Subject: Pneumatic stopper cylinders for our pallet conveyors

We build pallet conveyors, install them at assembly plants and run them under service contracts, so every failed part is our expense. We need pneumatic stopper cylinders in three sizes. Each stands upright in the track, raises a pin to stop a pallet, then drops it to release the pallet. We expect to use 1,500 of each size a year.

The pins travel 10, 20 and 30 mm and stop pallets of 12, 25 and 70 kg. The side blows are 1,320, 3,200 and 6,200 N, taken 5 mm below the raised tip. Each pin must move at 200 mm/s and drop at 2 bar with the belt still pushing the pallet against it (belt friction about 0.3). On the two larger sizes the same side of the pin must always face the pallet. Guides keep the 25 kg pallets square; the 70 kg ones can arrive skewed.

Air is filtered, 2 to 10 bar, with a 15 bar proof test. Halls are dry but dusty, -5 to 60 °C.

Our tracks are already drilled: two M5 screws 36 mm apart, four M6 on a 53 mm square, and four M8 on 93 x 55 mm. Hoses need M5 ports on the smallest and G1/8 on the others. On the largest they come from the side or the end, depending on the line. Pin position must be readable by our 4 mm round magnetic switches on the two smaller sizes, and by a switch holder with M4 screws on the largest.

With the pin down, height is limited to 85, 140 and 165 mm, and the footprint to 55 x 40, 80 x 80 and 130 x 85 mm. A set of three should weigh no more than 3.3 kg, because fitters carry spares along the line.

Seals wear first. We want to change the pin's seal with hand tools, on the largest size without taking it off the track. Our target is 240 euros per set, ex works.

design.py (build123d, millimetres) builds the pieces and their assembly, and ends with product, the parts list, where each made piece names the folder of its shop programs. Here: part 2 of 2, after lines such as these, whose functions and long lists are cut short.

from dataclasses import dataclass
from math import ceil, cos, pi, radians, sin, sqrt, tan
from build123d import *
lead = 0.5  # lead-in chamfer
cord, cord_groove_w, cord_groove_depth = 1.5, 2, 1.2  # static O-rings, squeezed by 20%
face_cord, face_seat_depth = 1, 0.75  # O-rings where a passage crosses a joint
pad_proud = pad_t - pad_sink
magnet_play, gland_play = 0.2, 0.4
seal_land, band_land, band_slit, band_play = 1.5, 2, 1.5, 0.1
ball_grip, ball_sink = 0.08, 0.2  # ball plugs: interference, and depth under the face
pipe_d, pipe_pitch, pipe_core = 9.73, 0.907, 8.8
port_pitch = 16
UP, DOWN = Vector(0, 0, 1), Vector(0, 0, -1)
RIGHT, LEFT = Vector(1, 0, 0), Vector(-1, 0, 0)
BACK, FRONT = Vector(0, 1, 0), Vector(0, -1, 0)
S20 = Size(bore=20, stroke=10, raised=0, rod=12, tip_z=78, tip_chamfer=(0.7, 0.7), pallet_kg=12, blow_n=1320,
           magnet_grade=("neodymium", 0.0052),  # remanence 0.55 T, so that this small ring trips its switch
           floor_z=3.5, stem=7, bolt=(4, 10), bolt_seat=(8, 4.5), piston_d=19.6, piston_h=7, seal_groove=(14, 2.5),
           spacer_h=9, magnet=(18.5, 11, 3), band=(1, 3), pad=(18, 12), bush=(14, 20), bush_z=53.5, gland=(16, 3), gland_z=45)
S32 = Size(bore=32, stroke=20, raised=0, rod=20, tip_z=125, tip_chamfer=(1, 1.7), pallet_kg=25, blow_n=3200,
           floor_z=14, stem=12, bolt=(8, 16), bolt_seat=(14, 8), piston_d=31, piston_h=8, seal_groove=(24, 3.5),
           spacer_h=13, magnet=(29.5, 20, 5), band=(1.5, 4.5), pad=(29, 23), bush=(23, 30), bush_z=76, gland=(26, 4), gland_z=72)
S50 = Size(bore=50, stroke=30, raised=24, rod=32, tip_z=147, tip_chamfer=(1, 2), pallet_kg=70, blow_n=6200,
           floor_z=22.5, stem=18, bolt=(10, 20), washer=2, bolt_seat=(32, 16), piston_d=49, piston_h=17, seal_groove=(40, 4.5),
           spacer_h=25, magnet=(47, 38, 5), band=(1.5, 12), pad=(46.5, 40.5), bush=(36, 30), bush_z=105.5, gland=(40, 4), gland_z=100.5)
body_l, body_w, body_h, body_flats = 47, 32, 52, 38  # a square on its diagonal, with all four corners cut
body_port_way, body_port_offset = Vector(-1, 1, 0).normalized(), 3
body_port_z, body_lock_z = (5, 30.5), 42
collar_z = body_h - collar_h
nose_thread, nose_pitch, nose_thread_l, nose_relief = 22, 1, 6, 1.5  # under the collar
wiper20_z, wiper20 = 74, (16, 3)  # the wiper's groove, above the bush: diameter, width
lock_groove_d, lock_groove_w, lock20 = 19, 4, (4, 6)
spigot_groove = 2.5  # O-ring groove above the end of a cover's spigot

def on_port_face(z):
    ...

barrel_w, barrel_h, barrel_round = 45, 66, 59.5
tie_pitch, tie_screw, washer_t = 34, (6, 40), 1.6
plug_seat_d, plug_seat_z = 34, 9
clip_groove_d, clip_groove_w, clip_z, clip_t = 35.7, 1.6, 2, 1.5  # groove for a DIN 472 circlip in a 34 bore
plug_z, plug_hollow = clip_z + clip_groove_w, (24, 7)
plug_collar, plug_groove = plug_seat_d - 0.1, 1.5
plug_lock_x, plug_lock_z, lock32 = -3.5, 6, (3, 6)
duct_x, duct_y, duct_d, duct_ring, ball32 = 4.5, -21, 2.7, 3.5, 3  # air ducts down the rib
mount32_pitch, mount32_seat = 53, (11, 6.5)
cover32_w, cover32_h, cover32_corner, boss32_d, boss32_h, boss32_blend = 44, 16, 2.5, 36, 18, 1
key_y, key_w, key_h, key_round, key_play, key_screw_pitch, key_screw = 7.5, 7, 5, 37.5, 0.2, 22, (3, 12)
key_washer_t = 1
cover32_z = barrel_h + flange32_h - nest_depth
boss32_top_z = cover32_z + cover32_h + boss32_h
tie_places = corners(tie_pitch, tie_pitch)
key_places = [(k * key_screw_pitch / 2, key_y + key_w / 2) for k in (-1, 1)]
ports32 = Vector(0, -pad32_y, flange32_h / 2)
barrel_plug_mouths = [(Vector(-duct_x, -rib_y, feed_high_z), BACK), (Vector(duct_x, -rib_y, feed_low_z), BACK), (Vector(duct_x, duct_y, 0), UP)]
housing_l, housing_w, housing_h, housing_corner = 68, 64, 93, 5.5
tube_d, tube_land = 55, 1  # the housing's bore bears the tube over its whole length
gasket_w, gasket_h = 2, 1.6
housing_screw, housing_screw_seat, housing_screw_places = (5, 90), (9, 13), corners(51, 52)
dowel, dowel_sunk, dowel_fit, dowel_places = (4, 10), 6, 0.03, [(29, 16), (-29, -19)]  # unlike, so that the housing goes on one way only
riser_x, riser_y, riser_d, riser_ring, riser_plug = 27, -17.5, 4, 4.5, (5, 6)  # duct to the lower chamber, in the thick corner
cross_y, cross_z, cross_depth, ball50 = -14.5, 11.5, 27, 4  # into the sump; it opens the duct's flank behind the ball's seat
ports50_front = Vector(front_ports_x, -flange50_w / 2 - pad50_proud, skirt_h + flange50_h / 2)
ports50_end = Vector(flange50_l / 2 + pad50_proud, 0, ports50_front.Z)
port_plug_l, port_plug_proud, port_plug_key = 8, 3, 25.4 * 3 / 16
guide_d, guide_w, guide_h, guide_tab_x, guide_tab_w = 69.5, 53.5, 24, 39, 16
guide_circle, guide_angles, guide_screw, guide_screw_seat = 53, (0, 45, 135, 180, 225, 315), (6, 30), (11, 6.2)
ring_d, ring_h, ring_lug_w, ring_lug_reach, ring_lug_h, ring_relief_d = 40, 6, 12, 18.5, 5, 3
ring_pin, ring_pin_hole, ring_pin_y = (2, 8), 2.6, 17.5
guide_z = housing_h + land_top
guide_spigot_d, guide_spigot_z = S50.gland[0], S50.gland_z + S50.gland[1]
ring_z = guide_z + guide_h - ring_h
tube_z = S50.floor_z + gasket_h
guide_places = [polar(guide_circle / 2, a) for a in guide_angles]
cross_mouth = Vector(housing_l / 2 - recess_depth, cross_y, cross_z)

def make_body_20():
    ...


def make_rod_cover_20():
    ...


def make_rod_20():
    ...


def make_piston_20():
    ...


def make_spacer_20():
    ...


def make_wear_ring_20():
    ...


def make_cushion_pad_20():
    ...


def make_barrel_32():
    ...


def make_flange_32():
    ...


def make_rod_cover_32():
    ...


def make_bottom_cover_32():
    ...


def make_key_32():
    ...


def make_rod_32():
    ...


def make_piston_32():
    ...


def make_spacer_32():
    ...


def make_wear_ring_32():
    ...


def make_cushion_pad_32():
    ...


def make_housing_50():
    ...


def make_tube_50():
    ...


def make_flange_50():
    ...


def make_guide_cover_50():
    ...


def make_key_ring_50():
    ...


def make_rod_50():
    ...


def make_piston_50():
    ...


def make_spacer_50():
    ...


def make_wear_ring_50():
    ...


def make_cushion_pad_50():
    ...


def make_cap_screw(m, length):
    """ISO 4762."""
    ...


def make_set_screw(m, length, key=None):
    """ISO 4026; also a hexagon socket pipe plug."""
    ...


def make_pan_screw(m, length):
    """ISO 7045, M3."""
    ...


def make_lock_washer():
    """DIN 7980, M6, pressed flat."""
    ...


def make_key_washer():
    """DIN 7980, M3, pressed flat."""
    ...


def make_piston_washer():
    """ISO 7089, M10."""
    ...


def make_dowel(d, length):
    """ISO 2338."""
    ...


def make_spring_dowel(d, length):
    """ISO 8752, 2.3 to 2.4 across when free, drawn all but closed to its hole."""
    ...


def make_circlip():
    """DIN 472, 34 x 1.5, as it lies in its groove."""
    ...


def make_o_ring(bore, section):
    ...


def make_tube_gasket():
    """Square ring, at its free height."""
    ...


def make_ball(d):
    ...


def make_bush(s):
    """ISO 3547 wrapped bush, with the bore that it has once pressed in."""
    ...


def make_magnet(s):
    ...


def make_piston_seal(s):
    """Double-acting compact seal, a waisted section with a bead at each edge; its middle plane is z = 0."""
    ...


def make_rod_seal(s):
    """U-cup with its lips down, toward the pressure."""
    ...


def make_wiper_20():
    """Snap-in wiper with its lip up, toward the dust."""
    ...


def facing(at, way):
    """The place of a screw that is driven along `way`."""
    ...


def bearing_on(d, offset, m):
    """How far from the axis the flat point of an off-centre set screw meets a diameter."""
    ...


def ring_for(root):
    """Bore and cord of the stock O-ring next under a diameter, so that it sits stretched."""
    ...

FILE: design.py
if __name__ == "__main__":
    stand = {20: Pos(136, -94) * Rot(Z=20), 32: Pos(0, 0), 50: Pos(114, 62)}
    sizes = (S32, S20, S50)

    def on(s, z, x=0, y=0):
        return stand[s.bore] * Pos(x, y, z)

    def piston_seal_at(s):
        return on(s, s.piston_z + seal_land + s.seal_groove[1] / 2)

    def pads_at(s):
        return [on(s, s.spacer_z - pad_proud), on(s, s.shoulder_z)]

    def bolt_at(s):
        return on(s, s.spacer_z + s.bolt_seat[1] - s.washer) * Rot(X=180)

    def band_at(s):
        return on(s, s.spacer_z + band_land + band_play / 2) * Rot(Z=45)

    lock20_sink = body_flats / 2 - bearing_on(lock_groove_d, body_port_offset, lock20[0]) - lock20[1]
    lock32_y = -bearing_on(plug_collar, plug_lock_x, lock32[0]) - lock32[1]
    ring20, ring32, ring50 = (ring_for(seat - 2 * cord_groove_depth) for seat in (S20.bore, S32.bore, tube_d))
    spigot_ring = spigot_groove + cord_groove_w / 2
    tube_ring = tube_land + cord_groove_w / 2

    assembly = Compound(children=[
        on(S32, barrel_h) * make_flange_32(),  # Flange 32-1
        on(S32, 0) * make_barrel_32(),  # Barrel 32-1
        on(S32, S32.roof_z) * make_rod_cover_32(),  # Rod cover 32-1
        on(S32, plug_z) * make_bottom_cover_32(),  # Bottom cover 32-1
        on(S32, boss32_top_z - key_h, 0, key_y + key_w / 2) * make_key_32(),  # Key 32-1
        on(S32, S32.shoulder_z) * make_rod_32(),  # Rod 32-1
        on(S32, S32.piston_z) * make_piston_32(),  # Piston 32-1
        on(S32, S32.spacer_z) * make_spacer_32(),  # Spacer 32-1
        band_at(S32) * make_wear_ring_32(),  # Wear ring 32-1
        *[place * make_cushion_pad_32() for place in pads_at(S32)],  # Cushion pad 32
        on(S32, S32.piston_z - S32.magnet[2] - magnet_play) * make_magnet(S32),  # Magnet 32-1
        piston_seal_at(S32) * make_piston_seal(S32),  # Piston seal 32-1
        on(S32, S32.shoulder_z - cord_groove_w / 2) * make_o_ring(*ring_for(S32.stem)),  # Stem O-ring 32-1
        bolt_at(S32) * make_cap_screw(*S32.bolt),  # Piston screw 32-1
        on(S32, S32.bush_z) * make_bush(S32),  # Bush 32-1
        on(S32, S32.gland_z + gland_play) * make_rod_seal(S32),  # Rod seal 32-1
        *[on(S32, z) * make_o_ring(*ring32) for z in (plug_seat_z + plug_groove + cord_groove_w / 2, S32.roof_z + spigot_ring)],  # Cover O-ring 32
        *[on(S32, barrel_h + face_seat_depth / 2, k * duct_x, duct_y) * make_o_ring(duct_ring, face_cord) for k in (-1, 1)],  # Duct O-ring 32
        on(S32, plug_z - clip_t) * make_circlip(),  # Circlip 32-1
        *[stand[32] * Pos(at + way * (ball32 / 2 + ball_sink)) * make_ball(ball32) for at, way in barrel_plug_mouths],  # Ball plug 32
        *[on(S32, cover32_z + cover32_h, x, y) * make_lock_washer() for x, y in tie_places],  # Lock washer 32
        *[on(S32, cover32_z + cover32_h + washer_t, x, y) * make_cap_screw(*tie_screw) for x, y in tie_places],  # Cover screw 32
        *[on(S32, boss32_top_z, x, y) * make_key_washer() for x, y in key_places],  # Key washer 32
        *[on(S32, boss32_top_z + key_washer_t, x, y) * make_pan_screw(*key_screw) for x, y in key_places],  # Key screw 32
        stand[32] * facing((plug_lock_x, lock32_y, plug_lock_z), BACK) * make_set_screw(*lock32),  # Set screw 32-1

        on(S20, 0) * make_body_20(),  # Body 20-1
        on(S20, S20.roof_z) * make_rod_cover_20(),  # Rod cover 20-1
        on(S20, S20.shoulder_z) * make_rod_20(),  # Rod 20-1
        on(S20, S20.piston_z) * make_piston_20(),  # Piston 20-1
        on(S20, S20.spacer_z) * make_spacer_20(),  # Spacer 20-1
        band_at(S20) * make_wear_ring_20(),  # Wear ring 20-1
        *[place * make_cushion_pad_20() for place in pads_at(S20)],  # Cushion pad 20
        on(S20, S20.piston_z - S20.magnet[2] - magnet_play) * make_magnet(S20),  # Magnet 20-1
        piston_seal_at(S20) * make_piston_seal(S20),  # Piston seal 20-1
        on(S20, S20.shoulder_z - cord_groove_w / 2) * make_o_ring(*ring_for(S20.stem)),  # Stem O-ring 20-1
        bolt_at(S20) * make_cap_screw(*S20.bolt),  # Piston screw 20-1
        on(S20, S20.bush_z) * make_bush(S20),  # Bush 20-1
        on(S20, S20.gland_z + gland_play) * make_rod_seal(S20),  # Rod seal 20-1
        on(S20, wiper20_z) * make_wiper_20(),  # Wiper 20-1
        on(S20, S20.roof_z + spigot_ring) * make_o_ring(*ring20),  # Cover O-ring 20-1
        stand[20] * facing(on_port_face(body_lock_z) + body_port_way * lock20_sink, body_port_way) * make_set_screw(*lock20),  # Set screw 20-1

        on(S50, housing_h) * make_flange_50(),  # Flange 50-1
        on(S50, 0) * make_housing_50(),  # Housing 50-1
        on(S50, tube_z) * make_tube_50(),  # Tube 50-1
        on(S50, guide_spigot_z) * make_guide_cover_50(),  # Guide cover 50-1
        on(S50, ring_z) * make_key_ring_50(),  # Key ring 50-1
        on(S50, S50.shoulder_z) * make_rod_50(),  # Rod 50-1
        on(S50, S50.piston_z) * make_piston_50(),  # Piston 50-1
        on(S50, S50.spacer_z) * make_spacer_50(),  # Spacer 50-1
        band_at(S50) * make_wear_ring_50(),  # Wear ring 50-1
        *[place * make_cushion_pad_50() for place in pads_at(S50)],  # Cushion pad 50
        on(S50, S50.piston_z - S50.magnet[2] - magnet_play) * make_magnet(S50),  # Magnet 50-1
        piston_seal_at(S50) * make_piston_seal(S50),  # Piston seal 50-1
        on(S50, S50.shoulder_z - cord_groove_w / 2) * make_o_ring(*ring_for(S50.stem)),  # Stem O-ring 50-1
        bolt_at(S50) * Pos(Z=-S50.washer) * make_piston_washer(),  # Piston washer 50-1
        bolt_at(S50) * make_cap_screw(*S50.bolt),  # Piston screw 50-1
        on(S50, S50.bush_z) * make_bush(S50),  # Bush 50-1
        on(S50, S50.gland_z + gland_play) * make_rod_seal(S50),  # Rod seal 50-1
        on(S50, S50.roof_z - tube_ring) * make_o_ring(*ring50),  # Tube O-ring 50-1
        on(S50, S50.floor_z) * make_tube_gasket(),  # Tube gasket 50-1
        on(S50, housing_h + face_seat_depth / 2, riser_x, riser_y) * make_o_ring(riser_ring, face_cord),  # Duct O-ring 50-1
        *[on(S50, housing_h - dowel_sunk, x, y) * make_dowel(*dowel) for x, y in dowel_places],  # Dowel 50
        stand[50] * Pos(cross_mouth + LEFT * (ball50 / 2 + ball_sink)) * make_ball(ball50),  # Ball plug 50-1
        stand[50] * facing((riser_x, riser_y, lead), UP) * make_set_screw(*riser_plug),  # Duct plug 50-1
        *[on(S50, housing_h) * facing(ports50_end + (port_plug_proud, k * port_pitch / 2, 0), LEFT) * make_set_screw(pipe_d, port_plug_l, port_plug_key) for k in (-1, 1)],  # Port plug 50
        *[stand[50] * facing((x, y, housing_screw_seat[1]), UP) * make_cap_screw(*housing_screw) for x, y in housing_screw_places],  # Housing screw 50
        *[on(S50, guide_z + guide_h - guide_screw_seat[1], x, y) * make_cap_screw(*guide_screw) for x, y in guide_places],  # Cover screw 50
        stand[50] * facing((0, ring_pin_y, ring_z + ring_h / 2), FRONT) * make_spring_dowel(*ring_pin),  # Ring dowel 50-1
    ])

    def made(name, material, finish, **more):
        return {name: {"folder": name.lower().replace(" ", "_"), "material": material, "finish": finish, **more}}

    def screw(standard, size):
        return {"bought": f"{standard} M{size[0]}x{size[1]}", "finish": "nickel steel"}

    def o_ring(bore, section):
        return {"bought": f"ORING {bore:g}x{section:g}", "material": "rubber NBR", "finish": "black rubber"}

    def nose(male, shoulder, relief):
        return [{"male": male, "d": nose_thread, "pitch": nose_pitch, "from": [0, 0, shoulder - relief], "to": [0, 0, shoulder - nose_thread_l]}]

    def copies(name, count):
        return [f"{name}-{k + 1}" for k in range(count)]

    def put(names, way, travel):
        return {"put": [names] if isinstance(names, str) else names, "from": list(way), "travel": travel}

    def shared_pieces(s):
        n, rubber = s.bore, {"material": "rubber NBR", "finish": "black rubber"}
        grade, density = s.magnet_grade
        return {
            **made(f"Rod {n}", "steel C45", "chrome"),
            **made(f"Piston {n}", "aluminium 6061-T6", "aluminium"),
            **made(f"Spacer {n}", "aluminium 6061-T6", "aluminium"),
            **made(f"Wear ring {n}", "acetal (POM)", "white plastic", flexible=True),
            **made(f"Cushion pad {n}", **rubber),
            f"Magnet {n}": {"bought": "bonded {} ring magnet {} x {} x {}".format(grade, *s.magnet), "material": grade, "finish": "dark grey plastic", "grams": round(density * make_magnet(s).volume, 1)},
            f"Piston seal {n}": {"bought": "double-acting pneumatic piston seal NBR for a groove {} x {} x {}".format(n, *s.seal_groove), **rubber},
            f"Rod seal {n}": {"bought": "pneumatic U-cup rod lip seal NBR for a groove {} x {} x {}".format(s.rod, *s.gland), **rubber},
            f"Bush {n}": {"bought": "ISO 3547 wrapped plain bush, PTFE-lined bronze, {} x {} x {}".format(s.rod, *s.bush), "material": "phosphor bronze", "finish": "#4a4638 paint"},
            f"Stem O-ring {n}": o_ring(*ring_for(s.stem)),
            f"Piston screw {n}": screw("ISO4762", s.bolt),
        }

    def piston_fasteners(s):
        return [f"Piston washer {s.bore}-1"] * (s.washer > 0) + [f"Piston screw {s.bore}-1"]

    def moving_link(s):
        return [f"{name} {s.bore}-1" for name in ("Rod", "Piston", "Spacer", "Wear ring", "Magnet", "Piston seal", "Stem O-ring")] + piston_fasteners(s) + copies(f"Cushion pad {s.bore}", 2)

    def rod_steps(s):
        """Piston and spacer are dressed aside, then stacked on the rod. The screw takes 2, 16 or 44 N m, by rising size."""
        n = s.bore
        return [
            {"group": f"piston {n}", "steps": [{"put": [f"Piston {n}-1"]}, put(f"Piston seal {n}-1", DOWN, 15), put(f"Stem O-ring {n}-1", UP, 15), put(f"Cushion pad {n}-2", UP, 15)]},
            {"group": f"spacer {n}", "steps": [{"put": [f"Spacer {n}-1"]}, put(f"Wear ring {n}-1", DOWN, 20), put(f"Cushion pad {n}-1", DOWN, 15), put(f"Magnet {n}-1", UP, 15)]},
            {"group": f"rod {n}", "steps": [{"put": [f"Rod {n}-1"]}, put(f"@piston {n}", DOWN, 30), put(f"@spacer {n}", DOWN, 20), *[put(name, DOWN, 45) for name in piston_fasteners(s)]]},
        ]

    def world(s, at):
        return list((stand[s.bore] * Pos(at)).position)

    def air(s, mouth, way, z):
        """From a port to the rim of the chamber that it feeds, with the clear bore that 200 mm/s needs."""
        return {"of": "air", "bar": 10, "in": world(s, mouth + way * 2), "out": world(s, (0, (s.pad[0] + s.bore) / 4, z)), "bore": s.bore / 25}

    grey, silver = "#aeb9c2 paint", "#c0c8d2 paint"
    half_pitch = RIGHT * (port_pitch / 2)
    product = {
        "name": "Pneumatic stopper cylinders 20 x 10, 32 x 20 and 50 x 30",
        "yearly": 1500,
        "part_of": "pallet conveyor",
        "stands": False,
        "mounted": ["Barrel 32-1", "Body 20-1", "Housing 50-1"],
        "pieces": {
            **made("Barrel 32", "aluminium 6063-T6", "aluminium"),
            **made("Flange 32", "aluminium A356", silver),
            **made("Rod cover 32", "aluminium 6061-T6", silver),
            **made("Bottom cover 32", "aluminium 6061-T6", "aluminium"),
            **made("Key 32", "acetal (POM)", "#eeeee0 plastic"),
            **made("Body 20", "aluminium 6063-T6", "aluminium", threads=nose(False, collar_z, 0)),
            **made("Rod cover 20", "aluminium 6061-T6", "aluminium", threads=nose(True, collar_z - S20.roof_z, nose_relief)),
            **made("Housing 50", "aluminium A356", grey),
            **made("Flange 50", "aluminium A356", grey),
            **made("Guide cover 50", "aluminium A356", grey),
            **made("Tube 50", "aluminium 6063-T6", "aluminium"),
            **made("Key ring 50", "steel C45", "zinc steel"),
            **shared_pieces(S32), **shared_pieces(S20), **shared_pieces(S50),
            "Cover O-ring 32": o_ring(*ring32),
            "Duct O-ring 32": o_ring(duct_ring, face_cord),
            "Circlip 32": {"bought": "DIN 472 internal circlip 34 x 1.5", "material": "spring steel", "finish": "blackened steel", "flexible": True},
            "Ball plug 32": {"bought": f"BALL {ball32}"},
            "Lock washer 32": {"bought": "DIN 7980 lock washer M6", "material": "spring steel", "finish": "nickel steel"},
            "Cover screw 32": screw("ISO4762", tie_screw),
            "Key washer 32": {"bought": "DIN 7980 lock washer M3", "material": "spring steel", "finish": "nickel steel"},
            "Key screw 32": screw("ISO7045", key_screw),
            "Set screw 32": screw("ISO4026", lock32),
            "Cover O-ring 20": o_ring(*ring20),
            "Wiper 20": {"bought": "snap-in pneumatic rod wiper NBR for a groove {} x {} x {}".format(S20.rod, *wiper20), "material": "rubber NBR", "finish": "black rubber"},
            "Set screw 20": screw("ISO4026", lock20),
            "Tube O-ring 50": o_ring(*ring50),
            "Tube gasket 50": {"bought": f"square ring gasket NBR 90 Shore A, {tube_d - 2 * gasket_w} x {tube_d} x {gasket_w}", "material": "rubber NBR", "finish": "black rubber"},
            "Duct O-ring 50": o_ring(riser_ring, face_cord),
            "Piston washer 50": {"bought": f"ISO7089 M{S50.bolt[0]}"},
            "Dowel 50": {"bought": "ISO2338 {}x{}".format(*dowel)},
            "Ball plug 50": {"bought": f"BALL {ball50}"},
            "Duct plug 50": screw("ISO4026", riser_plug),  # set in thread sealant
            "Port plug 50": {"bought": "DIN 906 hexagon socket taper pipe plug R1/8", "material": "steel", "finish": "nickel steel",
                             "threads": [{"male": True, "d": pipe_d, "pitch": pipe_pitch, "from": [0, 0, 0], "to": [0, 0, -port_plug_l]}]},
            "Housing screw 50": screw("ISO4762", housing_screw),
            "Cover screw 50": screw("ISO4762", guide_screw),
            "Ring dowel 50": {"bought": "ISO 8752 slotted spring pin {} x {}".format(*ring_pin), "material": "spring steel", "finish": "blackened steel"},
        },
        "bodies": {"frame": ["Flange 32-1", "Body 20-1", "Flange 50-1"], **{f"rod {s.bore}": moving_link(s) for s in sizes}},
        "joins": [
            ["Bush 32-1", "Rod cover 32-1", "press"], ["Bush 20-1", "Rod cover 20-1", "press"], ["Bush 50-1", "Guide cover 50-1", "press"],
            *[[pin, "Housing 50-1", "press"] for pin in copies("Dowel 50", 2)],
            ["Ring dowel 50-1", "Guide cover 50-1", "press"],
            *[[ball, "Barrel 32-1", "press"] for ball in copies("Ball plug 32", 3)], ["Ball plug 50-1", "Housing 50-1", "press"],
            *[[f"Cushion pad {s.bore}-{k}", f"{seat} {s.bore}-1", "glue"] for s in sizes for k, seat in ((1, "Spacer"), (2, "Piston"))],
        ],
        "joints": [{"name": f"stroke {s.bore}", "type": "slide", "on": "frame", "moves": f"rod {s.bore}", "at": world(s, (0, 0, s.bush_z + s.bush[1] / 2)),
                    "axis": [0, 0, 1], "range": [-s.raised, s.stroke - s.raised]} for s in sizes],
        "stops": [{"joint": f"stroke {s.bore}", "at": at - s.raised, "between": [f"Cushion pad {s.bore}-{k}", f"{end} {s.bore}-1"]}
                  for s, floor, roof in ((S32, "Bottom cover", "Rod cover"), (S20, "Body", "Rod cover"), (S50, "Housing", "Flange"))
                  for k, at, end in ((1, 0, floor), (2, s.stroke, roof))],
        # Supply: filtered air at 0.2 to 1 MPa from the conveyor's 5/2 valves. The bare cylinders carry no cable, board or switch.
        # Rated and peak are the push at 0.6 and 1 MPa before friction; the pull is six tenths of it
        "drives": [{"joint": f"stroke {s.bore}", "by": [f"{barrel} {s.bore}-1", f"Piston {s.bore}-1"], "rated": s.push(0.6), "peak": s.push(1), "speed": 200}
                   for s, barrel in zip(sizes, ("Barrel", "Body", "Tube"))],
        # The payload is a pallet that the rod stops from the side and never lifts
        "tools": [{"on": f"Rod {s.bore}-1", "at": world(s, (0, 0, s.tip_z + s.raised)), "payload_kg": s.pallet_kg} for s in sizes],
        # Screws without a lock washer go in with thread locker, plugs and balls with anaerobic sealant, seals and bores greased.
        # A fitting sleeve covers the end of each rod's flat while the rod seal passes it.
        "order": [
            *rod_steps(S32),
            {"group": "cover 32", "steps": [{"put": ["Rod cover 32-1"]}, put("Bush 32-1", DOWN, 55), put("Rod seal 32-1", DOWN, 25), put("Cover O-ring 32-2", DOWN, 15)]},
            {"group": "bottom 32", "steps": [{"put": ["Bottom cover 32-1"]}, put("Cover O-ring 32-1", UP, 15)]},
            {"group": "head 32", "steps": [{"put": ["Flange 32-1"]}, put(copies("Duct O-ring 32", 2), DOWN, 15)]},
            {"put": ["Barrel 32-1"]},
            put(copies("Ball plug 32", 2), FRONT, 15), put("Ball plug 32-3", DOWN, 15),
            put("@bottom 32", DOWN, 25), put("Circlip 32-1", DOWN, 15), put("Set screw 32-1", FRONT, 20),
            put("@rod 32", UP, 65), put("@head 32", UP, 70), put("@cover 32", UP, 80),
            put(copies("Lock washer 32", 4), UP, 30), put(copies("Cover screw 32", 4), UP, 50),
            put("Key 32-1", UP, 30), put(copies("Key washer 32", 2), UP, 20), put(copies("Key screw 32", 2), UP, 25),

            *rod_steps(S20),
            {"group": "cover 20", "steps": [{"put": ["Rod cover 20-1"]}, put("Rod seal 20-1", UP, 50), put("Bush 20-1", UP, 45), put("Wiper 20-1", UP, 15), put("Cover O-ring 20-1", DOWN, 15)]},
            put("Body 20-1", UP, 20), put("@rod 20", UP, 60), put("@cover 20", UP, 50),  # the cover is screwed home by its flats to 30 N m
            put("Set screw 20-1", -body_port_way.rotate(Axis.Z, stand[20].orientation.Z), 20),

            *rod_steps(S50),
            {"group": "tube 50", "steps": [{"put": ["Tube 50-1"]}, put("Tube O-ring 50-1", UP, 15)]},
            {"group": "head 50", "steps": [{"put": ["Flange 50-1"]}, put(copies("Port plug 50", 2), RIGHT, 20), put("Duct O-ring 50-1", DOWN, 15)]},
            {"group": "guide 50", "steps": [{"put": ["Guide cover 50-1"]}, put("Bush 50-1", UP, 45), put("Key ring 50-1", UP, 20), put("Ring dowel 50-1", BACK, 20)]},
            put("Housing 50-1", UP, 20), put("Ball plug 50-1", RIGHT, 15), put("Duct plug 50-1", DOWN, 15), put(copies("Dowel 50", 2), UP, 15),
            put("Tube gasket 50-1", UP, 85), put("@tube 50", UP, 85), put("@rod 50", UP, 65), put("@head 50", UP, 90), put(copies("Housing screw 50", 4), DOWN, 110),
            put("Rod seal 50-1", UP, 80), put("@guide 50", UP, 75), put(copies("Cover screw 50", 6), UP, 45),
        ],
        "show": [
            {"move": {"stroke 32": S32.stroke}, "seconds": 0.8},
            {"move": {"stroke 20": S20.stroke}, "seconds": 0.8},
            {"move": {"stroke 50": -S50.raised}, "seconds": 1},
            {"move": {"stroke 32": 0, "stroke 20": 0}, "seconds": 1},
            {"move": {"stroke 32": S32.stroke, "stroke 20": S20.stroke, "stroke 50": S50.stroke - S50.raised}, "seconds": 1.2},
            {"move": {"stroke 32": 0, "stroke 20": 0, "stroke 50": 0}, "seconds": 1.2},
        ],
        "spec": {
            "grams": 720 + 198 + 1850,
            "mates": [["Flange 32-1", "G1/8"], ["Flange 50-1", "G1/8"], ["Body 20-1", "M5"], ["Flange 32-1", f"holes {mount32_pitch}"]],
            # The pallet strikes 5 below the tip of the raised rod. A flat faces the pallet, so that the round side bears in the bush.
            "loads": [{"on": f"Rod {s.bore}-1", "newtons": s.blow_n, "way": list(way), "at": world(s, (0, 0, s.tip_z + s.stroke - 5))} for s, way in zip(sizes, (FRONT, BACK, LEFT))]
                     + [{"in": wall, "bar": 15} for wall in ("Barrel 32-1", "Flange 32-1", "Body 20-1", "Tube 50-1", "Housing 50-1", "Flange 50-1")],
            "flows": [air(s, mouth, way, z) for s, way, raising, lowering in (
                (S32, BACK, ports32 + UP * barrel_h + half_pitch, ports32 + UP * barrel_h - half_pitch),
                (S20, body_port_way, on_port_face(body_port_z[0]), on_port_face(body_port_z[1])),
                (S50, BACK, ports50_front + UP * housing_h + half_pitch, ports50_front + UP * housing_h - half_pitch),
            ) for mouth, z in ((raising, s.floor_z + pad_proud / 2), (lowering, s.roof_z - pad_proud / 2))],
        },
    }
